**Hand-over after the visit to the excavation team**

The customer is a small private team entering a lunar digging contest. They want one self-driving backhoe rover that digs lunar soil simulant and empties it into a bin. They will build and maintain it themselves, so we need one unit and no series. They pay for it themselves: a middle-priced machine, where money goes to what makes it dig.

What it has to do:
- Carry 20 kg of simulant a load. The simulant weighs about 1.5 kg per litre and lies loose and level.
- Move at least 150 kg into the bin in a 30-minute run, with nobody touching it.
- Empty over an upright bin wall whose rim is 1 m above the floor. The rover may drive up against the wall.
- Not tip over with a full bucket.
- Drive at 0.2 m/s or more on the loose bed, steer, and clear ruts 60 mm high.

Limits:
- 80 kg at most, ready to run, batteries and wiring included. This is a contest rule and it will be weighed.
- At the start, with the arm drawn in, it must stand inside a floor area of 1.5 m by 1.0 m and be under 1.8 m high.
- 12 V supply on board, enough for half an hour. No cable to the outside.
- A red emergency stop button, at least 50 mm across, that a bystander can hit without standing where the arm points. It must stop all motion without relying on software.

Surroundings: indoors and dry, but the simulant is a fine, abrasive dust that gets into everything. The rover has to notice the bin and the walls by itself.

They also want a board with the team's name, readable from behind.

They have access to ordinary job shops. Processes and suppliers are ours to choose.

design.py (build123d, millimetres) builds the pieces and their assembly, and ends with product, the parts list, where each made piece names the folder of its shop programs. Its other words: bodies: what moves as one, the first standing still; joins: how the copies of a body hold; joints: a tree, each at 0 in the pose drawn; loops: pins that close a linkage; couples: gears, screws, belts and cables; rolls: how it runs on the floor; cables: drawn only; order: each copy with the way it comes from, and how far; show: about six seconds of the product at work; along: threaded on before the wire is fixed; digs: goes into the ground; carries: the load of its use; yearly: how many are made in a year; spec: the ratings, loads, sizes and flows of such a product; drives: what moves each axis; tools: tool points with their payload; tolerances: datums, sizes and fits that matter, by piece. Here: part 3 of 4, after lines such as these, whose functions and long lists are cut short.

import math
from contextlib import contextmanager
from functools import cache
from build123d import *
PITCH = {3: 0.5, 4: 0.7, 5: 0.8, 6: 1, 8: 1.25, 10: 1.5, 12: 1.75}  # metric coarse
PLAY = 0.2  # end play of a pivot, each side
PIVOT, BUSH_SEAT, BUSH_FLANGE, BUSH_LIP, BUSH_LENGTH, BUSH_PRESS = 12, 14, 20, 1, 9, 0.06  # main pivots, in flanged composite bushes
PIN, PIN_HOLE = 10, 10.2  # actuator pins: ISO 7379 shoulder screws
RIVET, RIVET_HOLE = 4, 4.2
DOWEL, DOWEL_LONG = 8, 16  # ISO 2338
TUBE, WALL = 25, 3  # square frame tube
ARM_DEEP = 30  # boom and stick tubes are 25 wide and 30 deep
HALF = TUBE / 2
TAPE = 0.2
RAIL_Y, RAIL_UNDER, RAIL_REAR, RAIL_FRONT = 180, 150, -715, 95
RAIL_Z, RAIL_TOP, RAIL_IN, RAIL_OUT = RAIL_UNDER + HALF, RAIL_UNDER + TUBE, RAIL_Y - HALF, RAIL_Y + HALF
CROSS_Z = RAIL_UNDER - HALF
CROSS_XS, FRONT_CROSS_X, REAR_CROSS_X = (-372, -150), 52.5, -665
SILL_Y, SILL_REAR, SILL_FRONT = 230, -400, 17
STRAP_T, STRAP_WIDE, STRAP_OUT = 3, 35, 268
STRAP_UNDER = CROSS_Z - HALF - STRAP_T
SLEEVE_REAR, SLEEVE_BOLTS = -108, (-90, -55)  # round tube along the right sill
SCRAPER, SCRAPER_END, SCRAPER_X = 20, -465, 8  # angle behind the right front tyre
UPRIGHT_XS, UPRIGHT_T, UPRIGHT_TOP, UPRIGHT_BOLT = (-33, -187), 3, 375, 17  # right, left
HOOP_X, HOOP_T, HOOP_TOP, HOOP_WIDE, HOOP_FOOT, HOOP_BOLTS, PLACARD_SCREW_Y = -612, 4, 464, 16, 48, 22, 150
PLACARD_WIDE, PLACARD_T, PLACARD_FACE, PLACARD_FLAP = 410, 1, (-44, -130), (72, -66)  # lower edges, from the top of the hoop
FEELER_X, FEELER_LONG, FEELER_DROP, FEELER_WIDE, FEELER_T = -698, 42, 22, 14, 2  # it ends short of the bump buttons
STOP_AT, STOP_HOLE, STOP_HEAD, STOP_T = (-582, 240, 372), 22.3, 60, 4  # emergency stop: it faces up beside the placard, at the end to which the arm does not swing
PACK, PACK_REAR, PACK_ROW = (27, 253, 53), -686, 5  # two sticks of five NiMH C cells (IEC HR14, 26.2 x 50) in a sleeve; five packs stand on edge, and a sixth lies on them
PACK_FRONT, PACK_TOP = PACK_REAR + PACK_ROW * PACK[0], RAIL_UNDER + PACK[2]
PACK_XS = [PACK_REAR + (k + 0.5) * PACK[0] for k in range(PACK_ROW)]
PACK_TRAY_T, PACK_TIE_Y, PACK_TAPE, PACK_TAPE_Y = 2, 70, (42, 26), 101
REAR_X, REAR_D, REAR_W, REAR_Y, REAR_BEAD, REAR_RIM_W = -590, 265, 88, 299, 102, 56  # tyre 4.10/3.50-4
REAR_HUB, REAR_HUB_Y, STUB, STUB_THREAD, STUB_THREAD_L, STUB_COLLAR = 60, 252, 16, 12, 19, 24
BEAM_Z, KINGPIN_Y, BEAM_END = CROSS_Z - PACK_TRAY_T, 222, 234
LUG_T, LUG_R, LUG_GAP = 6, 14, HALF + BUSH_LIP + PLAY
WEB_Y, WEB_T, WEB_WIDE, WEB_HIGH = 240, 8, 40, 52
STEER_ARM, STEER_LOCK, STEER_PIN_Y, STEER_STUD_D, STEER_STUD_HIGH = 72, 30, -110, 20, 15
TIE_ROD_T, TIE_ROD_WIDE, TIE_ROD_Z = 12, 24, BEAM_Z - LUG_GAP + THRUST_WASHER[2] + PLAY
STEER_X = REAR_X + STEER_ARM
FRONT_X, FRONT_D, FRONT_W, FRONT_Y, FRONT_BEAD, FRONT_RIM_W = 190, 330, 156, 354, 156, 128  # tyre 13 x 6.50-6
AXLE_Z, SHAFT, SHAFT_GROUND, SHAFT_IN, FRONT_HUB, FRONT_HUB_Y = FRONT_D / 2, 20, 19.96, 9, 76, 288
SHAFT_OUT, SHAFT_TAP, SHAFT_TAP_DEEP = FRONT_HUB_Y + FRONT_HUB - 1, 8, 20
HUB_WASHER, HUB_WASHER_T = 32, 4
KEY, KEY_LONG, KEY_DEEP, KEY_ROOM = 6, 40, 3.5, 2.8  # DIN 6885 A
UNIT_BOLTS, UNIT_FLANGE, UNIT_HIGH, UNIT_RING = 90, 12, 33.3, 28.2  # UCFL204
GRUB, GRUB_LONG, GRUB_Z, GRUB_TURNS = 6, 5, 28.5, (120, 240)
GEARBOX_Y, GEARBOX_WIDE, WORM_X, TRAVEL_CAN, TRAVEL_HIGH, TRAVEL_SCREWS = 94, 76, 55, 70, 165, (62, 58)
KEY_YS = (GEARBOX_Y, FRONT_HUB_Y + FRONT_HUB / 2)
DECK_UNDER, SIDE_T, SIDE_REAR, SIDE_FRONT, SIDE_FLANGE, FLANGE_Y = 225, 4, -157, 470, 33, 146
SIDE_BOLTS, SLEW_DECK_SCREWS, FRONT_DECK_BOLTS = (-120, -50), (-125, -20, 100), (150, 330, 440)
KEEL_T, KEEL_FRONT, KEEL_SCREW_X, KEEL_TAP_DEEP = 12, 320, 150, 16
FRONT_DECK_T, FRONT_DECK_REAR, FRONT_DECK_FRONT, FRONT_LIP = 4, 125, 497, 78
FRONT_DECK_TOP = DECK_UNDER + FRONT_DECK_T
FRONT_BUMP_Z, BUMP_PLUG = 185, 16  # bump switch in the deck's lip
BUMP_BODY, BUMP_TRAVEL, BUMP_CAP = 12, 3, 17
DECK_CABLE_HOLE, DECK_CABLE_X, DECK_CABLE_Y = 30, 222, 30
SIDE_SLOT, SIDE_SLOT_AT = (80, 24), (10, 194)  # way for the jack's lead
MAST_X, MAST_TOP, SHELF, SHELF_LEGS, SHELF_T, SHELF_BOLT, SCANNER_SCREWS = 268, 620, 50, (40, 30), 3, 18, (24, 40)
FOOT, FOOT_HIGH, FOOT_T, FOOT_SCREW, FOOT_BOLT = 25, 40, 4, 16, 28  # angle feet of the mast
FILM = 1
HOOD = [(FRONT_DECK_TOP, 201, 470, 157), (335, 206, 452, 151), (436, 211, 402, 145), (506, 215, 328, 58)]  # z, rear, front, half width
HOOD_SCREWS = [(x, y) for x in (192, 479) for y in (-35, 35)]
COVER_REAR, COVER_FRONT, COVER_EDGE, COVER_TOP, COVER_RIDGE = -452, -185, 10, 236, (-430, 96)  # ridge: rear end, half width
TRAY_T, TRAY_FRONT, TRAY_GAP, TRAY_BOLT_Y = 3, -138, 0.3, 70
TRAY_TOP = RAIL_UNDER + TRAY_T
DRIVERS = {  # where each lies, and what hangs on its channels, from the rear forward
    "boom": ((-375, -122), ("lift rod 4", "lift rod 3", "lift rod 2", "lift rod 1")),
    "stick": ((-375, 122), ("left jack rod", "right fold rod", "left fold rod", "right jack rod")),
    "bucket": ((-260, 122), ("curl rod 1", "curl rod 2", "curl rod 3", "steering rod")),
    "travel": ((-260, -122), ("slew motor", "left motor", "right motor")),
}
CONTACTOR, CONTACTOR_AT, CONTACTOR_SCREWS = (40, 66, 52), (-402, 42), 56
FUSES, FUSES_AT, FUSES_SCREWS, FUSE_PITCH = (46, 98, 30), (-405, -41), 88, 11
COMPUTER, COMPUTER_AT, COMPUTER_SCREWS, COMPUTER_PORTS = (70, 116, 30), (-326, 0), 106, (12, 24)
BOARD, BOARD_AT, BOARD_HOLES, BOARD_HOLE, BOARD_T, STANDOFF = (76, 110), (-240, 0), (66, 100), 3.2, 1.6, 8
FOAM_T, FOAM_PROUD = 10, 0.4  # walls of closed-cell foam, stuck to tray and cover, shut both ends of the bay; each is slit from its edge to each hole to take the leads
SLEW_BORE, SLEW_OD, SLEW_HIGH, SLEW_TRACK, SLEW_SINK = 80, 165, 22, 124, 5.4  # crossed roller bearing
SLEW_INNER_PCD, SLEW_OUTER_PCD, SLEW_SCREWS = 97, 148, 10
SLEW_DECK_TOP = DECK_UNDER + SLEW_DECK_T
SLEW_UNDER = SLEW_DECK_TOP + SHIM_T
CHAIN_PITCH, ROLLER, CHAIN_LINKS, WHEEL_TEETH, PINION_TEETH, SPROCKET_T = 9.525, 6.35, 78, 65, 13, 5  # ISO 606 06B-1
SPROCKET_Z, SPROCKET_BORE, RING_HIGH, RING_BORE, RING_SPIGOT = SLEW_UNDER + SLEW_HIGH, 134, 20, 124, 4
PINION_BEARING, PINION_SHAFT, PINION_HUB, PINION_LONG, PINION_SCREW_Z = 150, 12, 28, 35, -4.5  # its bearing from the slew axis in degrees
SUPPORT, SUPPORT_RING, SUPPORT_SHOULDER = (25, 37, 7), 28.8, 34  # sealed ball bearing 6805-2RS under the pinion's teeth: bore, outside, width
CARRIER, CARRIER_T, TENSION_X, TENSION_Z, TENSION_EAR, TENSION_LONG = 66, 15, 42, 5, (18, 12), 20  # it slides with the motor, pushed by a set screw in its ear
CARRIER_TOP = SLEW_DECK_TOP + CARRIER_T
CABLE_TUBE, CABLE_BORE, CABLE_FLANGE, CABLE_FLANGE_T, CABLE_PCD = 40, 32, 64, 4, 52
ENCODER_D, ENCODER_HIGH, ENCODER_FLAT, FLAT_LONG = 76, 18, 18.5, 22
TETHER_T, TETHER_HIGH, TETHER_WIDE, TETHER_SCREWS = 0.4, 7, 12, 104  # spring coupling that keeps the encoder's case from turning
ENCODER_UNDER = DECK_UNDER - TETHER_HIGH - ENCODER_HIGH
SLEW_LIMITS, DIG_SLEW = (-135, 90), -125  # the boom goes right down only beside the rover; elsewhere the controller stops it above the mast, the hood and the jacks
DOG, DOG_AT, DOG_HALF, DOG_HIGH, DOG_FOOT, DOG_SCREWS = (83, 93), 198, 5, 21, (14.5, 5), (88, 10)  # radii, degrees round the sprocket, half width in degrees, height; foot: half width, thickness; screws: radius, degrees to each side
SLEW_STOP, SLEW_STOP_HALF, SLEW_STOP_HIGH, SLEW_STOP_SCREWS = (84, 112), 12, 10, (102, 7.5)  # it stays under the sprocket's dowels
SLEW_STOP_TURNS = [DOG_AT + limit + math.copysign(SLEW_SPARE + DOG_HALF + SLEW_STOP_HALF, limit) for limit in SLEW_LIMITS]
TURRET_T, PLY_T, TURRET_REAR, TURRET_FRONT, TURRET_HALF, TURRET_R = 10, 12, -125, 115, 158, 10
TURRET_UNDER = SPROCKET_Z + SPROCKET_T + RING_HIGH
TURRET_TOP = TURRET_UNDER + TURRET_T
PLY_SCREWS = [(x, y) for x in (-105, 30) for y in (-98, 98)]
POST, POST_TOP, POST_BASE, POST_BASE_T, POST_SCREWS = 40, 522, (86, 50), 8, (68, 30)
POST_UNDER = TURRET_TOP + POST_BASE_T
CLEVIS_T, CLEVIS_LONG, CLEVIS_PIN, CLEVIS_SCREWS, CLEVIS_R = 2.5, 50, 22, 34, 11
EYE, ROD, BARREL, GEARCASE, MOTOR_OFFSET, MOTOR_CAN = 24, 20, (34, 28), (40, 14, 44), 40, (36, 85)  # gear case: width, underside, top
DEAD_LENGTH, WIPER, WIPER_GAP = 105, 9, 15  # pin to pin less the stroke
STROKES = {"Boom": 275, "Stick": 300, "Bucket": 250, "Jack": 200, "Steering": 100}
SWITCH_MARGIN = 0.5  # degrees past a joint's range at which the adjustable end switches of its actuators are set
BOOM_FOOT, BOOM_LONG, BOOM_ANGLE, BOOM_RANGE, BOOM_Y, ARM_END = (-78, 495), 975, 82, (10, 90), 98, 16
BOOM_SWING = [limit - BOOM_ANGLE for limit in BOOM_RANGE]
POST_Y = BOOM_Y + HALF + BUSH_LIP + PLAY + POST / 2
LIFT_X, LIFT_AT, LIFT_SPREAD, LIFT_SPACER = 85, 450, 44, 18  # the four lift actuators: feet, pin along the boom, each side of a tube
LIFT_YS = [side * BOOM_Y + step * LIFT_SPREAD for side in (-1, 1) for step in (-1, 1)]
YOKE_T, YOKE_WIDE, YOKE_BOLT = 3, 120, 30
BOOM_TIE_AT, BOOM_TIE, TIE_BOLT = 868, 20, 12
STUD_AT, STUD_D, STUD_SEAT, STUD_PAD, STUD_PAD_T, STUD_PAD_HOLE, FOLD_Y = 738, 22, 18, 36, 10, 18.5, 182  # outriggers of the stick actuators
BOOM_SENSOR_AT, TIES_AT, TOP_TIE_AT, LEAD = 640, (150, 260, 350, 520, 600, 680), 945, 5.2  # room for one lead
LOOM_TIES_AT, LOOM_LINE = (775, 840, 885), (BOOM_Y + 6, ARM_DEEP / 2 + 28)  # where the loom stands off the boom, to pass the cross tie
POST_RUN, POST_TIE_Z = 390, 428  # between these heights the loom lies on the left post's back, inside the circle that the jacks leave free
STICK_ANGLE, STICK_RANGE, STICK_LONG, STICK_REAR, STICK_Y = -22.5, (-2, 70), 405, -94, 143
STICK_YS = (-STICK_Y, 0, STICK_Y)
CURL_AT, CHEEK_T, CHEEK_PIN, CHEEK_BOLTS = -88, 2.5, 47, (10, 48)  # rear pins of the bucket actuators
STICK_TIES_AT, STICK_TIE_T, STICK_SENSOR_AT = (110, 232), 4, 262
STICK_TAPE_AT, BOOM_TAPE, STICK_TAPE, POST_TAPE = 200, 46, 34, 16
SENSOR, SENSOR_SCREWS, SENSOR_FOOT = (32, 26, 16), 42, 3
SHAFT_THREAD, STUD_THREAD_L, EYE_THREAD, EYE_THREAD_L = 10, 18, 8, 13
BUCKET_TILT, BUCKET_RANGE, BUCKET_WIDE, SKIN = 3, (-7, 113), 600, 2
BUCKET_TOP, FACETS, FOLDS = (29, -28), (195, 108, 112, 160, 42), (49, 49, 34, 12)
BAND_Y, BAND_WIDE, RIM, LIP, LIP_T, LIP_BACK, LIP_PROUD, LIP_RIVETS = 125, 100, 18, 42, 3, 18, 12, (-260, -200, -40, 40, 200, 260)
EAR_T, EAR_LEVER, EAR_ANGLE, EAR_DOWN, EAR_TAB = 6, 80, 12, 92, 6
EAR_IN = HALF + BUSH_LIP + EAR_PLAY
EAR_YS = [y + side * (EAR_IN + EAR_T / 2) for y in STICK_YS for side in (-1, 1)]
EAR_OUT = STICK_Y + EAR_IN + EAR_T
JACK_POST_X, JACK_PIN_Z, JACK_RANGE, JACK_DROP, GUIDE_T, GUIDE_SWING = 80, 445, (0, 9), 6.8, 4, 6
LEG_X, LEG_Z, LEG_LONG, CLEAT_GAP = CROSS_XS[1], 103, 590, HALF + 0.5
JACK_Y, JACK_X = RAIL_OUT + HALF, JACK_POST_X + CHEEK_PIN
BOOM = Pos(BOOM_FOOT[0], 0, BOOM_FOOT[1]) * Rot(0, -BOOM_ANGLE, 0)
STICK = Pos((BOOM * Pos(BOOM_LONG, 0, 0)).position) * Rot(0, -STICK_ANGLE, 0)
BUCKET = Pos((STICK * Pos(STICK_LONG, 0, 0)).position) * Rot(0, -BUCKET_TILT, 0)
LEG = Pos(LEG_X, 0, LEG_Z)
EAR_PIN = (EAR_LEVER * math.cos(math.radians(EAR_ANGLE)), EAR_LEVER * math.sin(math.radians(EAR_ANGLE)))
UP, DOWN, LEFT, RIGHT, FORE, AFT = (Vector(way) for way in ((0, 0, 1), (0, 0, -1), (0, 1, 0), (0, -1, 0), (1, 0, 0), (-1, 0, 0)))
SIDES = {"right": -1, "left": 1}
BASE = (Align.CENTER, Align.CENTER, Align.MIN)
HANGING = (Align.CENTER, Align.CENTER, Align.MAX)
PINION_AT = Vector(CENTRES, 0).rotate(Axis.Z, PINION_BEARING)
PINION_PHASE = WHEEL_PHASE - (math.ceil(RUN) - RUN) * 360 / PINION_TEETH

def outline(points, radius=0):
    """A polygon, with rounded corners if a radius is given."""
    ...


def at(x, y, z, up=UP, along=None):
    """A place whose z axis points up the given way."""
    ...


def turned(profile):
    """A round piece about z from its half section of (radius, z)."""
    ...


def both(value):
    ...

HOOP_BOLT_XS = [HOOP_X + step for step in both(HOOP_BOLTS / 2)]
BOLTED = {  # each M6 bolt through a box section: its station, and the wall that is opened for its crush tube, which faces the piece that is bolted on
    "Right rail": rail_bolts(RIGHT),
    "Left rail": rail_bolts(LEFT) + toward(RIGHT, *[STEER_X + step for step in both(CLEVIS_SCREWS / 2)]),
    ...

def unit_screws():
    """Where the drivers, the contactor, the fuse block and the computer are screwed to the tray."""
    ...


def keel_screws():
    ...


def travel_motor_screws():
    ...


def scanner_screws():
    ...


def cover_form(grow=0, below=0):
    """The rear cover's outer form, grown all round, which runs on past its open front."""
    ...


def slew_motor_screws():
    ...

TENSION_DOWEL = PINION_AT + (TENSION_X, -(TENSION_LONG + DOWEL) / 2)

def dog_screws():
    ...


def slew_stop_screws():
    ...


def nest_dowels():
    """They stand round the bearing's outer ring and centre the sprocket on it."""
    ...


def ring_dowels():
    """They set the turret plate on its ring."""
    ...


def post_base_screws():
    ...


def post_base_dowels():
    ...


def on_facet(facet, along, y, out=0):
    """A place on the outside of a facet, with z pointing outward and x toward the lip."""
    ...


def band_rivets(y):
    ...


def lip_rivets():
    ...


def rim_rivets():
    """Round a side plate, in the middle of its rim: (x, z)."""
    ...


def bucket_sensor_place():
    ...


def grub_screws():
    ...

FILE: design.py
def make_skirt_tape():
    """Along the foot of the cover's rear wall."""
    with BuildPart() as laid:
        with Locations((COVER_REAR, 0, RAIL_TOP + FILM + 0.1)):
            Box(30, 2 * COVER_RIDGE[1] + 40, 24, align=(Align.MIN, Align.CENTER, Align.MIN))
        add(cover_form(TAPE + 0.02), mode=Mode.INTERSECT)
        add(cover_form(0.02), mode=Mode.SUBTRACT)
    return laid.part


def make_battery_tape():
    with BuildPart() as laid:
        Box(TAPE, *PACK_TAPE, align=(Align.MAX, Align.CENTER, Align.CENTER))
    return laid.part


def tape_wrap(long):
    """Round a 25 x 30 tube that runs along x."""
    with BuildPart() as wrap:
        Box(long, TUBE + 2 * TAPE, ARM_DEEP + 2 * TAPE)
        Box(long, TUBE, ARM_DEEP, mode=Mode.SUBTRACT)
    return wrap.part


def make_boom_tape():
    """It passes the tie and its nut, which bear on bare metal."""
    with BuildPart() as wrap:
        add(tape_wrap(BOOM_TAPE))
        with Locations((TIE_BOLT - BOOM_TIE / 2, 0, ARM_DEEP / 2)):
            Box(BOOM_TIE + 1, TUBE + 1, 1, align=BASE, mode=Mode.SUBTRACT)
        Hole(7)
    return wrap.part


def make_stick_tape():
    return tape_wrap(STICK_TAPE)


def make_turret_tape():
    with BuildPart() as patch:
        with BuildSketch():
            add(outline([(-102, 46), (-70, 34), (-38, 56), (-38, -48), (-78, -58), (-112, -82), (-114, -30)], 4))
        extrude(amount=TAPE)
    return patch.part


def make_post_tape():
    """Closes the top of a post."""
    with BuildPart() as cap:
        with Locations((0, 0, TAPE)):
            Box(POST + 2 * TAPE, POST + 2 * TAPE, POST_TAPE, align=HANGING)
        Box(POST, POST, POST_TAPE, align=HANGING, mode=Mode.SUBTRACT)
    return cap.part


# ---- Fasteners: a screw bears on z = 0 with its shank toward -z; nuts and washers stand on z = 0

CAP_HEAD = {3: (5.5, 3, 2.5), 4: (7, 4, 3), 5: (8.5, 5, 4), 6: (10, 6, 5), 8: (13, 8, 6)}  # ISO 4762: diameter, height, key
BUTTON_HEAD = {4: (7.6, 2.2, 2.5), 6: (10.5, 3.3, 4)}  # ISO 7380
NUT = {4: (7, 3.2, 5), 5: (8, 4.7, 6.2), 6: (10, 5.2, 7), 8: (13, 6.8, 9.2), 10: (16, 8.4, 11.4), 12: (18, 10.8, 14.4)}  # ISO 10511: flats, hexagon, height
WASHER = {8: (8.4, 16, 1.6), 10: (10.5, 20, 2), 12: (13, 24, 2.5)}  # ISO 7089: bore, outside, thickness
SHOULDER = {10: (8, 13, 16, 7, 5), 12: (10, 16, 18, 8, 6)}  # ISO 7379: thread, its length, head diameter, height, key


def socket_screw(size, length, heads=CAP_HEAD):
    diameter, high, key = heads[size]
    with BuildPart() as screw:
        Cylinder(diameter / 2, high, align=BASE)
        chamfer(screw.edges().sort_by(Axis.Z)[-1], 0.1 * size if heads is CAP_HEAD else 0.65 * high)
        with BuildSketch(Plane.XY.offset(high)):
            RegularPolygon(key / 2, 6, major_radius=False)
        extrude(amount=-0.55 * high, mode=Mode.SUBTRACT)
        Cylinder(size / 2, length, align=HANGING)
        chamfer(screw.edges().sort_by(Axis.Z)[0], 0.1 * size)
    return screw.part


def hexagon_bolt(length):
    with BuildPart() as bolt:
        with BuildSketch():
            RegularPolygon(8, 6, major_radius=False)
        extrude(amount=6.4)
        Cylinder(5, length, align=HANGING)
        chamfer(bolt.edges().sort_by(Axis.Z)[0], 0.6)
    return bolt.part


def shoulder_screw(size, length):
    """The shoulder is drawn at the top of its tolerance, which gives the joint its end play."""
    thread, long, diameter, high, key = SHOULDER[size]
    with BuildPart() as screw:
        Cylinder(diameter / 2, high, align=BASE)
        chamfer(screw.edges().sort_by(Axis.Z)[-1], 0.6)
        with BuildSketch(Plane.XY.offset(high)):
            RegularPolygon(key / 2, 6, major_radius=False)
        extrude(amount=-0.6 * high, mode=Mode.SUBTRACT)
        Cylinder((size - 0.04) / 2, length + PLAY, align=HANGING)
        Cylinder(thread / 2, length + PLAY + long, align=HANGING)
        chamfer(screw.edges().sort_by(Axis.Z)[0], 0.8)
    return screw.part


def lock_nut(size):
    flats, hexagon, high = NUT[size]
    with BuildPart() as nut:
        with BuildSketch():
            RegularPolygon(flats / 2, 6, major_radius=False)
        extrude(amount=hexagon)
        with Locations((0, 0, hexagon)):
            Cone(0.47 * flats, 0.4 * flats, high - hexagon, align=BASE)
        Hole(size / 2)
    return nut.part


def washer(bore, outside, thickness):
    return turned([(bore / 2, 0), (outside / 2, 0), (outside / 2, thickness), (bore / 2, thickness)])


def make_dowel():
    with BuildPart() as dowel:
        Cylinder(DOWEL / 2, DOWEL_LONG, align=BASE)
        chamfer(dowel.edges().filter_by(GeomType.CIRCLE), 0.8)
    return dowel.part


def rivet(grip):
    head = [(3.5, 0), (3, 1.2), (1.7, 2.1), (0, 2.4)]
    return turned([*head[::-1], (RIVET / 2, 0), (RIVET / 2, -grip), *[(r, -grip - z) for r, z in head]])


def make_wood_screw():
    return turned([(0, 3.4), (2.6, 3.4), (4, 2), (4, 0), (2.1, 0), (2.1, -15.6), (0.4, -19), (0, -19)])


def set_screw(size, length):
    with BuildPart() as screw:
        Cylinder(size / 2, length, align=HANGING)
        chamfer(screw.edges().sort_by(Axis.Z)[0], size / 6)
        with BuildSketch():
            RegularPolygon(size / 4, 6, major_radius=False)
        extrude(amount=-0.4 * length, mode=Mode.SUBTRACT)
    return screw.part


def make_standoff():
    with BuildPart() as standoff:
        with BuildSketch():
            RegularPolygon(2.75, 6, major_radius=False)
        extrude(amount=STANDOFF)
        Cylinder(1.5, 6, align=HANGING)
        with Locations((0, 0, STANDOFF)):
            Hole(1.5, 6)
    return standoff.part


# ---- Assembly: where each copy lies, which body carries it, and the order in which it goes in

ACROSS, UPRIGHT, ON_EDGE = Rot(0, 0, 90), Rot(0, -90, 0), Rot(90, 0, 0)  # x turned to y; x turned to z; a flat piece stood up in the xz plane
PLACES, FASTENERS, CASES, BODIES, JOINS, JOINTS, LOOPS, ORDER = {}, {}, {}, {"chassis": []}, [], [], [], []
open_bodies, open_groups = ["chassis"], [ORDER]


def numbers(vector):
    return [round(value, 4) for value in Vector(vector)]


def normal(place):
    return Plane(place).z_dir


def note(piece, place):
    PLACES.setdefault(piece, []).append(place)
    name = f"{piece}-{len(PLACES[piece])}"
    BODIES.setdefault(open_bodies[-1], []).append(name)
    return name


def step(names, way, travel):
    """A way that is a word means that the pieces are wound or tied where they lie."""
    open_groups[-1].append({"put": names, "in_place": way} if isinstance(way, str) else {"put": names, "from": numbers(way), "travel": travel})
    return names


def put(piece, *places, way=UP, travel=60):
    return step([note(piece, place) for place in places], way, travel)


def slip(piece, *places, travel=30):
    """Each copy comes in down its own z axis; those that come the same way share a step."""
    ways = {}
    names = [note(piece, place) for place in places]
    for name, place in zip(names, places):
        ways.setdefault(tuple(numbers(normal(place))), []).append(name)
    for way, together in ways.items():
        step(together, way, travel)
    return names


def join(how, names, *others):
    JOINS.extend([name, other, how] for name in names for other in others)


@contextmanager
def body(name):
    open_bodies.append(name)
    yield
    open_bodies.pop()


@contextmanager
def group(name, way=UP, travel=100):
    open_groups.append([])
    yield
    steps = open_groups.pop()
    open_groups[-1].append({"group": name, "steps": steps})
    step(["@" + name], way, travel)


def hinge(name, on, point, axis, limits=None, moves=None):
    JOINTS.append({"name": name, "type": "hinge", "on": on, "moves": moves or name, "at": numbers(point), "axis": numbers(axis), **({"range": list(limits)} if limits else {})})


def fastener(piece, bought, places, travel, **words):
    FASTENERS[piece] = {"bought": bought, "finish": "zinc steel", **words}
    return slip(piece, *places, travel=travel)


def screws(size, length, *places, button=False):
    """Each place is the face under a head, with z pointing out of the hole. Those in tapped holes go in with medium thread locker."""
    kind, standard = ("Button screw", "ISO7380") if button else ("Screw", "ISO4762")
    return fastener(f"{kind} M{size}x{length}", f"{standard} M{size}x{length}", places, length + 1)


def set_screws(size, length, *places):
    fastener(f"Set screw M{size}x{length}", f"ISO4026 M{size}x{length}", places, length + 1)


def nuts(size, *places, travel=20):
    return fastener(f"Nut M{size}", f"ISO10511 M{size}", places, travel)


def washers(size, *places):
    """Returns the faces on which the nuts or heads then bear."""
    fastener(f"Washer M{size}", f"ISO7089 M{size}", places, 22)
    return [place * Pos(0, 0, WASHER[size][2]) for place in places]


def behind(places, grip):
    return [place * Pos(0, 0, -grip) * Rot(180, 0, 0) for place in places]


def bolts(size, length, grip, *places, button=False):
    """With lock nuts. M6 is tightened to 6 N m; on the sill's round sleeve to 3 N m, and M4 on the sensors' plastic feet to 1 N m."""
    screws(size, length, *places, button=button)
    nuts(size, *behind(places, grip), travel=length - grip + 1)


def pins(size, length, *places, nut_from=None):
    """Shoulder screws, whose nuts seat on the shoulder. nut_from: where there is no room behind it, the nut is held in from this side, and the screw is driven into it."""
    thread, long = SHOULDER[size][:2]
    end = -length - PLAY
    if nut_from:
        put(f"Nut M{thread}", *behind(places, -end), way=nut_from, travel=20)
    fastener(f"Pin {size}x{length}", f"ISO 7379 socket head shoulder bolt, shoulder {size} x {length}, thread M{thread}", places, length + long + 1, material="alloy steel 12.9",
             finish="zinc flake steel", threads=[{"male": True, "d": thread, "pitch": PITCH[thread], "from": [0, 0, end], "to": [0, 0, end - long]}])
    if not nut_from:
        nuts(thread, *behind(places, -end), travel=long + 1)


def rivets(grip, held, *places):
    """Solid aluminium rivets, upset over the piece that they hold."""
    join("stake", fastener(f"Rivet {RIVET}x{grip}", f"RIVET {RIVET}x{grip}", places, grip + 4, finish="aluminium"), *held)


def dowels(held, *places):
    """Each place is a dowel's inner end, with z pointing to where it is driven in from."""
    join("press", fastener(f"Dowel {DOWEL}x{DOWEL_LONG}", f"ISO2338 {DOWEL}x{DOWEL_LONG}", places, DOWEL_LONG + 1, finish="ground steel"), held)


def bushes(tube_name, *seats):
    """Each seat is a place on a tube's axis; a bush is pressed into the wall on each side of it."""
    join("press", slip("Bush", *[seat * turn * Pos(0, 0, HALF) for seat in seats for turn in (Rot(), Rot(180, 0, 0))], travel=BUSH_LENGTH), tube_name)


def put_tube(piece, place, bush_seats=(), deep=TUBE, way=UP, travel=60):
    """A box section, fitted on the bench with its bushes and crush tubes. Each crush tube stands on the inside of one wall and ends flush in the other,
    where retaining compound holds it."""
    with group(f"{piece.lower()} {len(PLACES.get(piece, ())) + 1}", way, travel):
        name, = put(piece, place)
        bushes(name, *[place * seat for seat in bush_seats])
        for kind, span in (("Short crush tube", TUBE), ("Long crush tube", ARM_DEEP)):
            seats = [place * at(x, 0, 0, wall) * Pos(0, 0, WALL - span / 2) for x, wall in BOLTED[piece] if span == (deep if wall.Z else TUBE)]
            join("glue", slip(kind, *seats, travel=span), name)
    return name


def fit_actuator(kind, name, rear, front, on, onto, swing, pin=LEFT, roll=0, way=UP, travel=60):
    """Hangs an actuator from a pin on one body to a pin on another. The motor lies on the side of rod x pin, unless the case is rolled.
    swing: the axis about which the front pin turns, and its range, from which the end switches are set."""
    rear, front, stroke, (axis, (low, high)) = Vector(rear), Vector(front), STROKES[kind], swing
    along, long = (front - rear).normalized(), (front - rear).length
    frame = Plane(rear, x_dir=pin.cross(along), z_dir=along).location
    case = CASES[name] = frame * Rot(0, 0, roll)
    with body(name + " case"):
        parts = [note(f"{kind} actuator", case), note(f"{kind} actuator cap", case * Pos(0, 0, DEAD_LENGTH + stroke - WIPER_GAP - WIPER))]
    with body(name):
        parts.append(note(f"{kind} actuator rod", frame * Pos(0, 0, long)))
    step(parts, way, travel)
    hinge(name + " case", on, rear, pin)
    LOOPS.append({"between": [name, onto], "at": numbers(front), "axis": numbers(pin)})
    ends = [(axis.position + (front - axis.position).rotate(Axis((0, 0, 0), axis.direction), turn) - rear).length for turn in (low - SWITCH_MARGIN, high + SWITCH_MARGIN)]
    limits = [round(max(end, DEAD_LENGTH + stroke) - long, 2) for end in sorted(ends)]
    JOINTS.append({"name": name, "type": "slide", "on": name + " case", "moves": name, "at": numbers(front), "axis": numbers(along), "range": limits})


def fit_cheeks(frame, side):
    """Two cheeks on the end of a 25 x 30 tube and the pin between them, with the heads toward the given side."""
    put("Cheek", frame * Pos(0, -HALF, CHEEK_PIN) * ON_EDGE, way=RIGHT, travel=15)
    put("Cheek", frame * Pos(0, HALF + CHEEK_T, CHEEK_PIN) * ON_EDGE, way=LEFT, travel=15)
    face = side * (HALF + CHEEK_T)
    bolts(6, 40, TUBE + 2 * CHEEK_T, *[frame * at(x, face, 0, LEFT * side) for x in CHEEK_BOLTS])
    pins(PIN, 30, frame * at(0, face, CHEEK_PIN, LEFT * side))


def fit_bump_switch(name, place, held):
    """What the rover meets pushes the button in, and the switch's own spring returns it."""
    button, switch = f"{name} bump", note("Bump switch", place)
    with body(button):
        step([switch, note(f"{name.title()} bump button", place)], normal(place), 20)
    join("press", [switch], held)
    JOINTS.append({"name": button, "type": "slide", "on": "chassis", "moves": button, "at": numbers(place.position), "axis": numbers(-normal(place)), "range": [0, BUMP_TRAVEL], "holds_by": "load"})


def assemble_frame():
    rails = [put_tube("Right rail", Pos(0, -RAIL_Y, RAIL_Z))]
    for x in CROSS_XS:
        put_tube("Cross member", Pos(x, 0, CROSS_Z) * ACROSS, way=DOWN)
    put_tube("Front cross member", Pos(FRONT_CROSS_X, 0, CROSS_Z) * ACROSS, way=DOWN)
    rails.append(put_tube("Left rail", Pos(0, RAIL_Y, RAIL_Z)))
    put("Battery tray", Pos(0, 0, RAIL_UNDER - PACK_TRAY_T), way=DOWN)
    put_tube("Rear cross member", Pos(REAR_CROSS_X, 0, BEAM_Z) * ACROSS, way=DOWN)
    put_tube("Rear beam", Pos(REAR_X, 0, BEAM_Z) * ACROSS, [Pos(y, 0, 0) for y in both(KINGPIN_Y)], way=DOWN)
    bolts(6, 65, 2 * TUBE + PACK_TRAY_T, *[Pos(x, y, RAIL_TOP) for x in (REAR_CROSS_X, REAR_X) for y in both(RAIL_Y)])
    put("Sill strap", *[Pos(x, 0, STRAP_UNDER) * Rot(0, 0, turn) for x in CROSS_XS for turn in (180, 0)], way=DOWN)
    bolts(6, 65, 2 * TUBE + STRAP_T, *[Pos(CROSS_XS[0], y, RAIL_TOP) for y in both(RAIL_Y)])
    put("Leg cleat", *[at(LEG_X, y + side * CLEAT_GAP, STRAP_UNDER, DOWN, AFT * side) for y in both(JACK_Y) for side in both(1)], way=DOWN)
    bolts(6, 65, 2 * TUBE + STRAP_T + FOOT_T, *[at(LEG_X, y, STRAP_UNDER - FOOT_T, DOWN) for y in both(RAIL_Y)])
    put_tube("Right sill", Pos(0, -SILL_Y, CROSS_Z))
    put_tube("Left sill", Pos(0, SILL_Y, CROSS_Z))
    bolts(6, 40, TUBE + STRAP_T, *[Pos(CROSS_XS[0], y, RAIL_UNDER) for y in both(SILL_Y)])
    bolts(6, 40, TUBE + STRAP_T + FOOT_T, *[at(LEG_X, y, STRAP_UNDER - FOOT_T, DOWN) for y in both(SILL_Y)])
    put("Sill sleeve", Pos(0, -SILL_Y - TUBE, CROSS_Z), way=RIGHT)
    bolts(6, 60, 2 * TUBE, *[at(x, -SILL_Y - TUBE - HALF, CROSS_Z, RIGHT) for x in SLEEVE_BOLTS])
    put("Side bar", Pos(SILL_FRONT + WALL, 0, CROSS_Z - HALF - WALL) * ACROSS, way=DOWN)
    bolts(6, 40, TUBE + WALL, Pos(SCRAPER_X, -SILL_Y, RAIL_UNDER))
    for (name, side), x in zip(SIDES.items(), UPRIGHT_XS):
        put(f"{name.title()} side plate", Pos(0, side * RAIL_IN, 0))
        slip("Side grommet", at(SIDE_SLOT_AT[0], side * (RAIL_IN - SIDE_T / 2), SIDE_SLOT_AT[1], LEFT * side), travel=10)
        bolts(6, 40, TUBE + SIDE_T, *[at(bolt, side * RAIL_OUT, RAIL_Z, LEFT * side) for bolt in SIDE_BOLTS])
        foot = Pos(x, side * (SILL_Y + HALF), RAIL_UNDER) * Rot(0, 0, 90 + 90 * side)
        put("Upright bar", foot)
        bolts(6, 40, TUBE + UPRIGHT_T, foot * Pos(UPRIGHT_BOLT, HALF, UPRIGHT_T))
    put("Placard hoop", Pos(HOOP_X, 0, 0))
    bolts(6, 40, TUBE + HOOP_T, *[at(x, -RAIL_IN, RAIL_Z, LEFT) for x in HOOP_BOLT_XS], button=True)
    with group("stop", LEFT):
        put("Stop bracket", Pos())
        step([note("Stop button", Pos(STOP_AT)), note("Stop head", Pos(STOP_AT))], UP, 20)
        put("Stop contacts", Pos(STOP_AT), way=DOWN, travel=15)
    bolts(6, 45, TUBE + HOOP_T + STOP_T, *[at(x, RAIL_IN, RAIL_Z, RIGHT) for x in HOOP_BOLT_XS], button=True)
    put("Feeler", Pos(FEELER_X, 0, RAIL_UNDER))
    bolts(4, 12, FEELER_T + PACK_TRAY_T, Pos(FEELER_X, 0, RAIL_UNDER + FEELER_T))
    for name, rail, y in zip(SIDES, rails, both(RAIL_Y)):
        fit_bump_switch(name, at(RAIL_REAR, y, RAIL_Z, AFT), rail)


def assemble_jacks():
    for name, side in SIDES.items():
        y, jack = side * JACK_Y, f"{name} jack"
        post = Pos(JACK_POST_X, y, JACK_PIN_Z) * Rot(0, 90, 0)
        put_tube(f"{name.title()} jack post", post, deep=ARM_DEEP)
        bolts(6, 65, 2 * TUBE + SIDE_T, at(JACK_POST_X, y + side * HALF, RAIL_Z, LEFT * side))
        bolts(6, 65, ARM_DEEP + TUBE, at(JACK_POST_X + ARM_DEEP / 2, y, CROSS_Z, FORE))
        put("Jack guide", Pos(0, y, RAIL_TOP + GUIDE_T / 2) * Rot(90 - 90 * side, 0, 0), travel=290)
        bolts(6, 65, 2 * TUBE + GUIDE_T, Pos(FRONT_CROSS_X, side * RAIL_Y, RAIL_TOP + GUIDE_T))
        leg, outward = LEG * Pos(0, y, 0), LEFT * side
        clevis, sole = leg * Pos(JACK_X - LEG_X, 0, ARM_DEEP / 2), leg * Pos(LEG_LONG, 0, -ARM_DEEP / 2)
        with body(jack):
            with group(f"{name} leg", DOWN):
                put_tube("Jack leg", leg, deep=ARM_DEEP)
                put("Clevis", clevis)
                bolts(6, 40, ARM_DEEP + CLEVIS_T, *[clevis * Pos(dx, 0, CLEVIS_T) for dx in both(CLEVIS_SCREWS / 2)], button=True)
                put("Jack pad", sole, way=DOWN)
                screws(6, 45, sole * Pos(0, 0, ARM_DEEP))
        pins(PIN, 35, leg * at(0, side * (CLEAT_GAP + FOOT_T), 0, outward))
        fit_actuator("Jack", jack + " rod", (JACK_X, y, JACK_PIN_Z), (clevis * Pos(0, 0, CLEVIS_PIN)).position, "chassis", jack, (Axis(leg.position, LEFT), JACK_RANGE),
                     roll=-90 * side, travel=330)
        fit_cheeks(post, -side)
        with body(jack):
            pins(PIN, 30, clevis * at(0, side * (HALF + CLEVIS_T), CLEVIS_PIN, outward), nut_from=DOWN)
        hinge(jack, "chassis", leg.position, LEFT, JACK_RANGE)


def fit_shaft_bearing(side, y, wheel):
    seat = at(FRONT_X, side * y, AXLE_Z, LEFT * side)
    housing, insert = note("Bearing housing", seat), seat * Rot(0, 0, -90 * side)
    with body(wheel):
        step([housing, note("Bearing insert", insert)], LEFT * side, 40 if y < RAIL_IN else SHAFT_OUT - y)
    return [insert * place for place in grub_screws()]


def bearing_bolts(length, grip, y):
    places = [at(FRONT_X + dx, y, AXLE_Z, LEFT * math.copysign(1, y)) for dx in both(UNIT_BOLTS / 2)]
    fastener(f"Bolt M10x{length}", f"ISO4017 M10x{length}", places, length + 1)
    nuts(10, *behind(places, grip), travel=length - grip + 1)

def assemble_front_axle():
    with group("keel", FORE):
        put("Keel", Pos())
        grubs = [fit_shaft_bearing(side, KEEL_T / 2, f"{name} front wheel") for name, side in SIDES.items()]
        bearing_bolts(50, KEEL_T + 2 * UNIT_FLANGE, KEEL_T / 2 + UNIT_FLANGE)
    screws(6, 35, at(FRONT_CROSS_X - HALF, 0, CROSS_Z, AFT))
    with group("front deck", travel=120):
        deck, = put("Front deck", Pos())
        put("Deck grommet", *[Pos(DECK_CABLE_X, y, DECK_UNDER + FRONT_DECK_T / 2) for y in both(DECK_CABLE_Y)], travel=10)
        fit_bump_switch("front", at(FRONT_DECK_FRONT, 0, FRONT_BUMP_Z, FORE), deck)
    bolts(6, 16, FRONT_DECK_T + SIDE_T, *[Pos(x, y, FRONT_DECK_TOP) for x in FRONT_DECK_BOLTS for y in both(FLANGE_Y)])
    screws(6, 16, Pos(KEEL_SCREW_X, 0, FRONT_DECK_TOP))
    for (name, side), inner in zip(SIDES.items(), grubs):
        wheel, outward = f"{name} front wheel", LEFT * side
        axle, gearbox = at(FRONT_X, 0, AXLE_Z, outward), Pos(FRONT_X, side * GEARBOX_Y, AXLE_Z)
        motor = note("Travel motor", gearbox)
        with body(wheel):
            step([motor, note("Travel output", gearbox)], DOWN, 260)
        screws(6, 16, *[Pos(x, y, FRONT_DECK_TOP) for x, y in travel_motor_screws() if y * side > 0])
        with body(wheel), group(f"{name} shaft", outward, RAIL_OUT):
            put("Wheel shaft", axle)
            slip("Key", axle * at(SHAFT / 2 - KEY_DEEP, 0, KEY_YS[0], FORE), travel=KEY)
        outer = fit_shaft_bearing(side, RAIL_IN, wheel)
        bearing_bolts(30, UNIT_FLANGE + SIDE_T, side * (RAIL_IN + UNIT_FLANGE))
        with body(wheel):
            set_screws(GRUB, GRUB_LONG, *inner, *outer)


def assemble_front_wheels():
    for name, side in SIDES.items():
        wheel, outward = f"{name} front wheel", LEFT * side
        axle = at(FRONT_X, 0, AXLE_Z, outward)
        with body(wheel):
            slip("Wheel spacer", axle * Pos(0, 0, RAIL_IN + UNIT_HIGH), travel=SHAFT_OUT - RAIL_IN)
            slip("Key", axle * at(SHAFT / 2 - KEY_DEEP, 0, KEY_YS[1], FORE), travel=KEY)
            step([note(piece, axle * Pos(0, 0, FRONT_Y)) for piece in ("Front rim", "Front tyre")], outward, 100)
            hub_end = axle * Pos(0, 0, FRONT_HUB_Y + FRONT_HUB)
            slip("Hub washer", hub_end, travel=70)
            screws(SHAFT_TAP, 20, hub_end * Pos(0, 0, HUB_WASHER_T))
        hinge(wheel, "chassis", (FRONT_X, side * FRONT_Y, AXLE_Z), LEFT)


def assemble_steering():
    for name, side in SIDES.items():
        knuckle, wheel, outward = f"{name} knuckle", f"{name} rear wheel", LEFT * side
        plates = [Pos(REAR_X, side * KINGPIN_Y, BEAM_Z + rise) * Rot(90 - 90 * side, 0, 0) for rise in both(LUG_GAP + LUG_T / 2)]
        axle = at(REAR_X, 0, REAR_D / 2, outward)
        with body(knuckle):
            with group(knuckle, outward):  # MIG fillets
                web, = put("Knuckle web", at(REAR_X, side * WEB_Y, BEAM_Z, outward, AFT * side))
                join("weld", slip("Stub axle", axle * Pos(0, 0, WEB_Y + WEB_T)), web)
                join("weld", put("Steering arm", plates[0], way=-outward) + put("Knuckle lug", plates[1], way=-outward), web)
            pins(PIVOT, 40, Pos(REAR_X, side * KINGPIN_Y, BEAM_Z + LUG_GAP + LUG_T))
            slip("Thrust washer", Pos(STEER_X, side * KINGPIN_Y, BEAM_Z - LUG_GAP))
        with body(wheel):
            step([note(piece, axle * Pos(0, 0, REAR_Y)) for piece in ("Rear rim", "Rear tyre", "Rear wheel bearings")], outward, 100)
        with body(knuckle):
            nuts(STUB_THREAD, *washers(STUB_THREAD, axle * Pos(0, 0, REAR_HUB_Y + REAR_HUB + PLAY)))
        hinge("steer" if side > 0 else knuckle, "chassis", (REAR_X, side * KINGPIN_Y, BEAM_Z), UP, both(STEER_LOCK) if side > 0 else None, knuckle)
        hinge(wheel, knuckle, (REAR_X, side * REAR_Y, REAR_D / 2), LEFT)
    top = TIE_ROD_Z + TIE_ROD_T
    stud, height = Pos(STEER_X, STEER_PIN_Y, top), top + STEER_STUD_HIGH + PLAY + EYE / 2
    with body("tie rod"):
        put("Tie rod", Pos(STEER_X, 0, TIE_ROD_Z), way=FORE)
        pins(PIN, 20, *[Pos(STEER_X, y, top) for y in both(KINGPIN_Y)])
        slip("Steering stud", stud, travel=40)
        nuts(EYE_THREAD, *washers(EYE_THREAD, *behind([stud], TIE_ROD_T)))
    with group("steering actuator"):
        put("Clevis", at(STEER_X, RAIL_IN, RAIL_Z, RIGHT))
        fit_actuator("Steering", "steering rod", (STEER_X, RAIL_IN - CLEVIS_PIN, height), (STEER_X, STEER_PIN_Y, height), "chassis", "tie rod",
                     (Axis((REAR_X, STEER_PIN_Y, height), UP), both(STEER_LOCK)), DOWN, way=RIGHT, travel=30)
        pins(PIN, 30, at(STEER_X, RAIL_IN - CLEVIS_PIN, RAIL_UNDER - CLEVIS_T, DOWN))
    for side in both(1):  # the nut is held in the clevis from the side, and the screw is driven from outside
        x = STEER_X + side * CLEVIS_SCREWS / 2
        put("Nut M6", at(x, RAIL_IN - CLEVIS_T, RAIL_Z, RIGHT), way=FORE * side, travel=20)
        screws(6, 40, at(x, RAIL_OUT, RAIL_Z, LEFT))
    with body("tie rod"):
        nuts(EYE_THREAD, *washers(EYE_THREAD, Pos(STEER_X, STEER_PIN_Y, height + EYE / 2 + PLAY)))
    hinge("tie rod", "left knuckle", (STEER_X, KINGPIN_Y, top), UP)
    LOOPS.append({"between": ["tie rod", "right knuckle"], "at": [STEER_X, -KINGPIN_Y, top], "axis": numbers(UP)})


def driver_place(name):
    (x, y), _ = DRIVERS[name]
    return Pos(x, y, TRAY_TOP) * Rot(0, 0, 180 * (y < 0))


def assemble_electrics():
    tray, = put("Electronics tray", Pos(0, 0, RAIL_UNDER))
    bolts(6, 40, TUBE + TRAY_T, *[Pos(x, y, TRAY_TOP) for x in CROSS_XS for y in both(TRAY_BOLT_Y)])
    put("Actuator driver", *[driver_place(name) for name in ("boom", "stick", "bucket")])
    put("Motor driver", driver_place("travel"))
    for piece, spot in (("Contactor", CONTACTOR_AT), ("Fuse block", FUSES_AT), ("Computer", COMPUTER_AT)):
        put(piece, Pos(*spot, TRAY_TOP))
    screws(3, 6, *[Pos(x, y, TRAY_TOP + SENSOR_FOOT) for x, y in unit_screws()])
    corners = [Pos(*BOARD_AT, TRAY_TOP) * Pos(x, y) for x in both(BOARD_HOLES[0] / 2) for y in both(BOARD_HOLES[1] / 2)]
    slip("Standoff", *corners)
    put("Controller board", Pos(*BOARD_AT, TRAY_TOP + STANDOFF))
    screws(3, 6, *[corner * Pos(0, 0, STANDOFF + BOARD_T) for corner in corners])
    join("glue", put("Rear seal", Pos(COVER_REAR, 0, 0)) + put("Bulkhead", Pos(COVER_FRONT - FOAM_T, 0, 0)), tray)
    middle = RAIL_UNDER + PACK[2] / 2
    places = [Pos(x, 0, middle) for x in PACK_XS] + [Pos(PACK_FRONT - PACK[2] / 2, 0, PACK_TOP + PACK[0] / 2) * Rot(0, 90, 0)]
    packs = [put("Battery pack", place, travel=80)[0] for place in places]
    for pack, beside in zip(packs, packs[1:PACK_ROW]):  # double-sided tape, flank to flank
        join("glue", [pack], beside)
    join("tie", put("Battery tie", *[Pos(0, y, 0) for y in both(PACK_TIE_Y)], way="tied"), packs[0], packs[-1], "Battery tray-1")
    join("glue", put("Battery tape", *[Pos(PACK_REAR, y, middle) for y in both(PACK_TAPE_Y)], way=AFT, travel=10), packs[0])


def assemble_slew():
    """The chain is set taut with the turret at -30 degrees, where a driver reaches all four screws of the carrier from above, and a key its set screw from the left."""
    axis = Pos(PINION_AT)
    pinion, seat = axis * Rot(0, 0, PINION_PHASE), axis * Pos(0, 0, CARRIER_TOP - SUPPORT[2])
    with group("slew unit"):
        deck, = put("Slew deck", Pos(0, 0, DECK_UNDER))
        dowels(deck, Pos(TENSION_DOWEL) * Pos(0, 0, DECK_UNDER))
        put("Slew stop", *[Pos(0, 0, SLEW_DECK_TOP) * Rot(0, 0, turn) for turn in SLEW_STOP_TURNS])
        screws(6, 16, *[Pos(0, 0, SLEW_DECK_TOP + SLEW_STOP_HIGH) * place for place in slew_stop_screws()])
        motor = note("Slew motor", axis * Pos(0, 0, DECK_UNDER))
        with body("pinion"):
            step([motor, note("Slew motor shaft", pinion * Pos(0, 0, DECK_UNDER))], DOWN, 50)
        with group("pinion"):
            carrier = put("Pinion carrier", axis * Pos(0, 0, SLEW_DECK_TOP))
            race = note("Pinion bearing outer", seat)
            with body("pinion"):
                journal = step([race, note("Pinion bearing inner", seat)], UP, 10)[1]
                join("press", put("Slew pinion", pinion * Pos(0, 0, SPROCKET_Z)), journal)
            join("glue", [race], *carrier)
        screws(6, 35, *[Pos(x, y, CARRIER_TOP) for x, y in slew_motor_screws()], button=True)
        set_screws(6, TENSION_LONG, axis * at(TENSION_X, TENSION_LONG / 2, SLEW_DECK_TOP + TENSION_Z, LEFT))
        with body("pinion"):
            set_screws(5, 8, pinion * at(0, PINION_HUB / 2, SPROCKET_Z + PINION_SCREW_Z, LEFT))
        put("Bearing shim", Pos(0, 0, SLEW_DECK_TOP))
        round_bearing = [Rot(0, 0, 360 * k / SLEW_SCREWS) for k in range(SLEW_SCREWS)]
        with body("turret"), group("turret"):
            put("Turret plate", Pos(0, 0, TURRET_UNDER))
            put("Turret board", Pos(0, 0, TURRET_UNDER - PLY_T), way=DOWN)
            fastener("Wood screw", "TAPPING 4.2x19", [Pos(x, y, TURRET_TOP) for x, y in PLY_SCREWS], 20)
            ring, = put("Turret ring", Pos(0, 0, SPROCKET_Z + SPROCKET_T), way=DOWN)
            dowels(ring, *[place * Pos(0, 0, TURRET_TOP - DOWEL_LONG) for place in ring_dowels()])
            sprocket, = put("Slew sprocket", Pos(0, 0, SPROCKET_Z), way=DOWN)
            dowels(sprocket, *[place * at(0, 0, SPROCKET_Z + SPROCKET_T, DOWN) for place in nest_dowels()])
            put("Slew dog", Pos(0, 0, SPROCKET_Z) * Rot(0, 0, DOG_AT), way=DOWN)
            screws(5, 10, *[place * at(0, 0, SPROCKET_Z - DOG_FOOT[1], DOWN) for place in dog_screws()])
            outer = note("Slew outer ring", Pos(0, 0, SLEW_UNDER))
            with body("chassis"):
                step([outer, note("Slew inner ring", Pos(0, 0, SLEW_UNDER))], DOWN, 30)
            screws(5, 50, *[turn * at(SLEW_OUTER_PCD / 2, 0, SLEW_UNDER + SLEW_SINK, DOWN) for turn in round_bearing])
        screws(5, 25, *[turn * at(SLEW_INNER_PCD / 2, 0, DECK_UNDER, DOWN) for turn in round_bearing])
        with body("turret"):
            put("Cable tube", Pos(0, 0, TURRET_TOP), travel=100)
            screws(4, 12, *[Pos(x, 0, TURRET_TOP + CABLE_FLANGE_T) for x in both(CABLE_PCD / 2)])
        encoder = [note("Slew encoder", Pos(0, 0, ENCODER_UNDER)), note("Encoder coupling", Pos(0, 0, ENCODER_UNDER + ENCODER_HIGH))]
        with body("turret"):
            step([*encoder, note("Slew encoder rotor", Pos(0, 0, ENCODER_UNDER))], DOWN, 30)
        screws(4, 6, *[at(0, y, DECK_UNDER - TETHER_T, DOWN) for y in both(TETHER_SCREWS / 2)], button=True)
        put("Slew chain", Pos(0, 0, SPROCKET_Z + SPROCKET_T / 2) * Rot(0, 0, PINION_BEARING), way="wound")
        assemble_turret()
    screws(6, 12, *[at(x, y, DECK_UNDER - SIDE_T, DOWN) for x in SLEW_DECK_SCREWS for y in both(FLANGE_Y)])
    hinge("slew", "chassis", (0, 0, SLEW_UNDER), UP, SLEW_LIMITS, "turret")
    hinge("pinion", "chassis", PINION_AT + (0, 0, SPROCKET_Z), UP)


def assemble_turret():
    with body("turret"):
        join("glue", put("Turret tape", Pos(0, 0, TURRET_TOP), travel=10), "Turret plate-1")
        for name, side in SIDES.items():
            x, y = BOOM_FOOT[0], side * POST_Y
            with group(f"{name} post"):
                base = put("Post base", Pos(x, y, TURRET_TOP))
                post = put("Boom post", Pos(x, y, POST_UNDER) * UPRIGHT)
                join("weld", post, *base)
            join("glue", put("Post tape", Pos(x, y, POST_TOP), travel=20), *post)
        dowels("Turret plate-1", *[Pos(x, y, POST_UNDER - DOWEL_LONG) for x, y in post_base_dowels()])
        screws(6, 16, *[Pos(x, y, POST_UNDER) for x, y in post_base_screws()])
        for y in LIFT_YS[::-1]:  # from left to right, so that a driver reaches each pin
            clevis = Pos(LIFT_X, y, TURRET_TOP)
            put("Clevis", clevis)
            screws(6, 12, *[clevis * Pos(dx, 0, CLEVIS_T) for dx in both(CLEVIS_SCREWS / 2)], button=True)
            fit_actuator("Boom", f"lift rod {LIFT_YS.index(y) + 1}", (LIFT_X, y, TURRET_TOP + CLEVIS_PIN), (BOOM * Pos(LIFT_AT, y, 0)).position, "turret", "boom",
                         (Axis(BOOM.position, RIGHT), BOOM_SWING))
            pins(PIN, 30, clevis * at(0, -HALF - CLEVIS_T, CLEVIS_PIN, RIGHT))


def fit_tilt_sensor(place, length, grip):
    slip("Tilt sensor", place)
    bolts(4, length, grip + SENSOR_FOOT, *[place * Pos(dx, 0, SENSOR_FOOT) for dx in both(SENSOR_SCREWS / 2)])


def assemble_boom():
    along, rearward, back = Plane(BOOM).x_dir, normal(BOOM), ARM_DEEP / 2
    with body("boom"), group("boom", along):
        for name, side in SIDES.items():
            line, outward = BOOM * Pos(0, side * BOOM_Y, 0), LEFT * side
            tube_name = put_tube(f"{name.title()} boom tube", line, [Pos(x, 0, 0) * ON_EDGE for x in (0, BOOM_LONG)], ARM_DEEP, outward)
            join("glue", put("Boom tape", line * Pos(BOOM_TIE_AT, 0, 0), way="wound"), tube_name)
            join("glue", slip("Eye spacer", *[line * at(LIFT_AT, face * HALF, 0, LEFT * face) for face in both(1)]), tube_name)  # bonded on, in line on a dummy pin
            put("Boom yoke", line * Pos(LIFT_AT, 0, 0), way=-rearward)
            bolts(6, 45, ARM_DEEP + YOKE_T, line * Pos(LIFT_AT + YOKE_BOLT, 0, back))
            pad = line * at(STUD_AT, side * HALF, 0, outward)
            slip("Stud pad", pad)
            slip("Fold stud", pad * Pos(0, 0, STUD_PAD_T), travel=60)
            nuts(SHAFT_THREAD, *washers(SHAFT_THREAD, *behind([pad], TUBE)))
            if side > 0:
                fit_tilt_sensor(line * at(BOOM_SENSOR_AT, HALF, 0, LEFT), 35, TUBE)
        put("Boom tie", BOOM * Pos(BOOM_TIE_AT + TIE_BOLT, 0, back) * ACROSS, way=rearward)
        bolts(6, 45, ARM_DEEP + WALL, *[BOOM * Pos(BOOM_TIE_AT, y, back + WALL) for y in both(BOOM_Y)])
    with body("turret"):
        feet = [at(BOOM_FOOT[0], side * (POST_Y + POST / 2), BOOM_FOOT[1], LEFT * side) for side in SIDES.values()]
        fastener(f"Washer M{PIVOT}", f"ISO7089 M{PIVOT}", feet, 10)
        pins(PIVOT, 70, *[foot * Pos(0, 0, WASHER[PIVOT][2]) for foot in feet])
    with body("boom"):
        pins(PIN, YOKE_WIDE, *[BOOM * at(LIFT_AT, side * (BOOM_Y + YOKE_WIDE / 2), 0, LEFT * side) for side in SIDES.values()])
    hinge("boom", "turret", BOOM.position, RIGHT, BOOM_SWING)


def fit_shaft(piece, frame, shoulder):
    """A shaft along y, with a washer and a nut to come at each shoulder."""
    put(piece, frame * ON_EDGE, way=RIGHT, travel=2 * shoulder + 40)
    return [frame * at(0, side * shoulder, 0, LEFT * side) for side in SIDES.values()]


def assemble_stick():
    upward, top = normal(STICK), ARM_DEEP / 2
    with body("stick"):
        with group("stick", upward):
            put("Stick tie", *[STICK * Pos(x, 0, -top - STICK_TIE_T) for x in STICK_TIES_AT])
            tubes = [put_tube("Stick tube", STICK * Pos(0, y, 0), [Pos(STICK_LONG, 0, 0) * ON_EDGE], ARM_DEEP, upward) for y in STICK_YS]
            bolts(6, 45, ARM_DEEP + STICK_TIE_T, *[STICK * Pos(x, y, top) for x in STICK_TIES_AT for y in STICK_YS], button=True)
            fit_tilt_sensor(STICK * at(STICK_SENSOR_AT, -STICK_Y - HALF, 0, RIGHT), 35, TUBE)
            join("glue", put("Stick tape", STICK * Pos(STICK_TAPE_AT, -STICK_Y, 0), way="wound"), tubes[0])
            for side, outer in zip(SIDES.values(), tubes[::2]):  # bonded on, in line on a dummy shaft
                join("glue", put("Long apex spacer", STICK * at(0, side * HALF, 0, LEFT * side), way=upward, travel=30), tubes[1])
                join("glue", put("Short apex spacer", STICK * at(0, side * (STICK_Y - HALF), 0, RIGHT * side), way=upward, travel=30), outer)
        nuts(EYE_THREAD, *washers(EYE_THREAD, *fit_shaft("Apex shaft", STICK, STICK_Y + HALF + PLAY)))
    hinge("stick", "boom", STICK.position, RIGHT, STICK_RANGE)


def assemble_bucket():
    with body("bucket"):
        with group("bucket", DOWN):  # TIG fillets, made before the sensor goes on
            shell, = put("Bucket shell", BUCKET)
            beam, = put("Bucket beam", BUCKET * Pos(BUCKET_TOP[0] - SKIN - HALF, 0, BUCKET_TOP[1] - HALF) * ACROSS, way=normal(BUCKET))
            join("weld", [beam], shell)
            for side in SIDES.values():
                join("weld", put("Bucket side", BUCKET * Pos(0, side * (BUCKET_WIDE - SKIN) / 2 + SKIN / 2, 0) * ON_EDGE, way=LEFT * side), shell, beam)
                edging = put("Bucket rim", BUCKET * Pos(0, side * (BUCKET_WIDE + SKIN) / 2 + SKIN / 2, 0) * ON_EDGE, way=LEFT * side)
                rivets(2 * SKIN, edging, *[BUCKET * at(p.X, side * (BUCKET_WIDE / 2 + SKIN), p.Y, LEFT * side) for p in rim_rivets()])
            ears = [BUCKET * Pos(0, y, 0) * ON_EDGE for y in EAR_YS]
            join("weld", put("Bucket ear", *ears, way=normal(BUCKET), travel=EAR_DOWN + 10), shell, beam)
            for y in both(BAND_Y):
                band = put("Bucket band", BUCKET * Pos(0, y, 0), way=-normal(BUCKET), travel=120)
                rivets(2 * SKIN, band, *[BUCKET * place for place in band_rivets(y)])
            lip = BUCKET * on_facet(4, FACETS[4] - LIP_BACK, 0, LIP_T)
            blade = put("Bucket lip", lip * Rot(-90, 0, 0), way=normal(lip), travel=20)
            rivets(SKIN + LIP_T, blade, *[BUCKET * place for place in lip_rivets()])
            fit_tilt_sensor(BUCKET * bucket_sensor_place(), 12, SKIN)
        seats = fit_shaft("Bucket shaft", BUCKET, FOLD_Y + EYE / 2 + PLAY)
        slip("Bucket spacer", *[BUCKET * at(0, side * EAR_OUT, 0, LEFT * side) for side in SIDES.values()], travel=50)
    hinge("bucket", "stick", BUCKET.position, RIGHT, BUCKET_RANGE)
    for (name, side), seat in zip(SIDES.items(), seats):
        stud = BOOM * at(STUD_AT, side * FOLD_Y, 0, LEFT * side)
        fit_actuator("Stick", f"{name} fold rod", stud.position, (BUCKET * Pos(0, side * FOLD_Y, 0)).position, "boom", "bucket", (Axis(STICK.position, RIGHT), STICK_RANGE),
                     roll=-90 * side, way=LEFT * side, travel=45)
        for carrier, shoulder in (("boom", stud * Pos(0, 0, EYE / 2 + PLAY)), ("bucket", seat)):
            with body(carrier):
                nuts(EYE_THREAD, *washers(EYE_THREAD, shoulder))
    for k, y in list(enumerate(STICK_YS, 1))[::-1]:
        end, ear = STICK * Pos(CURL_AT, y, 0), BUCKET * Pos(EAR_PIN[0], y, EAR_PIN[1])
        side = 1 if y > 0 else -1
        fit_actuator("Bucket", f"curl rod {k}", (end * Pos(0, 0, CHEEK_PIN)).position, ear.position, "stick", "bucket", (Axis(BUCKET.position, RIGHT), BUCKET_RANGE), way=normal(STICK))
        with body("stick"):
            fit_cheeks(end, side)
        with body("bucket"):
            pins(PIN, 45, *washers(PIN, ear * at(0, side * (EAR_IN + EAR_T), 0, LEFT * side)))
    with body("turret"):
        join("tie", put("Post tie", at(BOOM_FOOT[0], POST_Y, POST_TIE_Z, AFT, LEFT), way="tied"), "Boom post-2")
    with body("boom"):
        join("tie", put("Harness tie", *[BOOM * Pos(x, BOOM_Y, 0) * ACROSS for x in (*TIES_AT, TOP_TIE_AT)], way="tied"), "Left boom tube-1")
        put("Loom tie", *[BOOM * Pos(x, *LOOM_LINE) * ACROSS for x in LOOM_TIES_AT], way="tied")


def assemble_covers():
    put("Mast foot", *[Pos(MAST_X + side * HALF, 0, FRONT_DECK_TOP) * Rot(0, 0, -90 * side) for side in (1, -1)])
    screws(6, 20, *[Pos(x, 0, FRONT_DECK_TOP + FOOT_T) for x in keel_screws()[1:]])
    put_tube("Mast", Pos(MAST_X, 0, FRONT_DECK_TOP) * UPRIGHT)
    bolts(6, 45, TUBE + 2 * FOOT_T, at(MAST_X + HALF + FOOT_T, 0, FRONT_DECK_TOP + FOOT_BOLT, FORE))
    top = Pos(MAST_X, 0, MAST_TOP)
    with group("scanner"):
        put("Scanner shelf", top * at(-HALF - SHELF_T, 0, SHELF_T, DOWN, LEFT))
        put("Scanner", top * Pos(0, 0, SHELF_T))
        screws(3, 8, *[top * at(x, y, 0, DOWN) for x, y in scanner_screws()])
    bolts(6, 40, TUBE + SHELF_T, top * at(-HALF - SHELF_T, 0, -SHELF_BOLT, AFT))
    hood = put("Hood", Pos(), travel=480)
    screws(4, 6, *[Pos(x, y, FRONT_DECK_TOP + FILM) for x, y in HOOD_SCREWS], button=True)
    join("glue", put("Hood tape", Pos(), way="wound"), *hood)
    dome = put("Scanner dome", Pos(MAST_X, 0, HOOD[-1][0]), travel=200)
    join("glue", dome, *hood)
    for band in ("Neck tape", "Dome tape"):
        join("glue", put(band, Pos(MAST_X, 0, HOOD[-1][0]), way="wound"), *dome)
    cover = put("Rear cover", Pos())
    join("glue", ["Rear seal-1", "Bulkhead-1"], *cover)  # double-sided tape, since the thin cover could not keep the foam squeezed
    for side, rail in zip(SIDES.values(), ("Right rail-1", "Left rail-1")):
        edge = Pos((COVER_REAR + COVER_FRONT) / 2, side * RAIL_OUT, RAIL_TOP + FILM) * Rot(0, 0, 90 - 90 * side)
        join("glue", put("Cover tape", edge, travel=15), *cover, rail)
    join("glue", put("Arch tape", Pos(), travel=15) + put("Skirt tape", Pos(), way=AFT, travel=5), *cover)
    put("Placard", Pos(HOOP_X, 0, HOOP_TOP))
    heads = [Pos(HOOP_X, y, HOOP_TOP + PLACARD_T) for y in both(PLACARD_SCREW_Y)]
    screws(4, 12, *heads, button=True)
    nuts(4, *behind(heads, PLACARD_T + HOOP_T), travel=-PLACARD_FACE[1])


assemble_frame()
assemble_front_axle()
assemble_jacks()
assemble_front_wheels()
assemble_steering()
assemble_electrics()
assemble_slew()
assemble_covers()
assemble_boom()
assemble_stick()
assemble_bucket()


def placed(piece, shape):
    return [place * shape for place in PLACES[piece]]


# ---- Cables
# The leads of packs and motors are flat twin, given by their thickness; an actuator's lead has five cores, and the signal leads have several

CABLES = []
BLACK, RED, ORANGE, YELLOW, WHITE = "black rubber", "#d0281c plastic", "#f07818 plastic", "#f0c820 plastic", "white plastic"
FRAMES = {"chassis": Pos(), "turret": Pos(), "boom": BOOM, "stick": STICK, "bucket": BUCKET, **{name + " case": frame for name, frame in CASES.items()}}
BAY_FRONT = COVER_FRONT + 10


def cable(diameter, finish, *stops):
    """A name among the stops says which body, in its own frame, carries those that follow. A stop is (x, y, z), or (x, y, z, heading)."""
    carrier, way = "chassis", []
    for stop in stops:
        if isinstance(stop, str):
            carrier = stop
        else:
            frame = Plane(FRAMES[carrier])
            point = frame.from_local_coords(stop[:3])
            way.append((carrier, point, frame.from_local_coords(stop[3]) - frame.origin if stop[3:] else None))
    through = [[carrier, numbers(point), numbers((heading or (way[k + 1][1] - point).normalized() + (point - way[k - 1][1]).normalized()).normalized())]
               for k, (carrier, point, heading) in enumerate(way)]
    CABLES.append({"d": diameter, "finish": finish, "through": through})


def laid(diameter, *corners):
    """The stops of a lead that runs straight from corner to corner, and bends round each at a little over three diameters."""
    points = [Vector(corner) for corner in corners]
    ways = [(b - a).normalized() for a, b in zip(points, points[1:])]
    stops = [(*points[0], ways[0])]
    for point, before, after in zip(points[1:], ways, ways[1:]):
        back = 3.15 * diameter * math.tan(math.radians(before.get_angle(after)) / 2)
        if back > 0.01:
            stops += [(*(point - before * back), before), (*(point + after * back), after)]
    return (*stops, (*points[-1], ways[-1]))


def lay(diameter, finish, *corners):
    cable(diameter, finish, *laid(diameter, *corners))


def rise(start, z):
    return start, (*start[:2], z)


def jumper(diameter, finish, start, end, top):
    """An arch between two terminals that face upward."""
    lay(diameter, finish, *rise(start, top), *rise(end, top)[::-1])
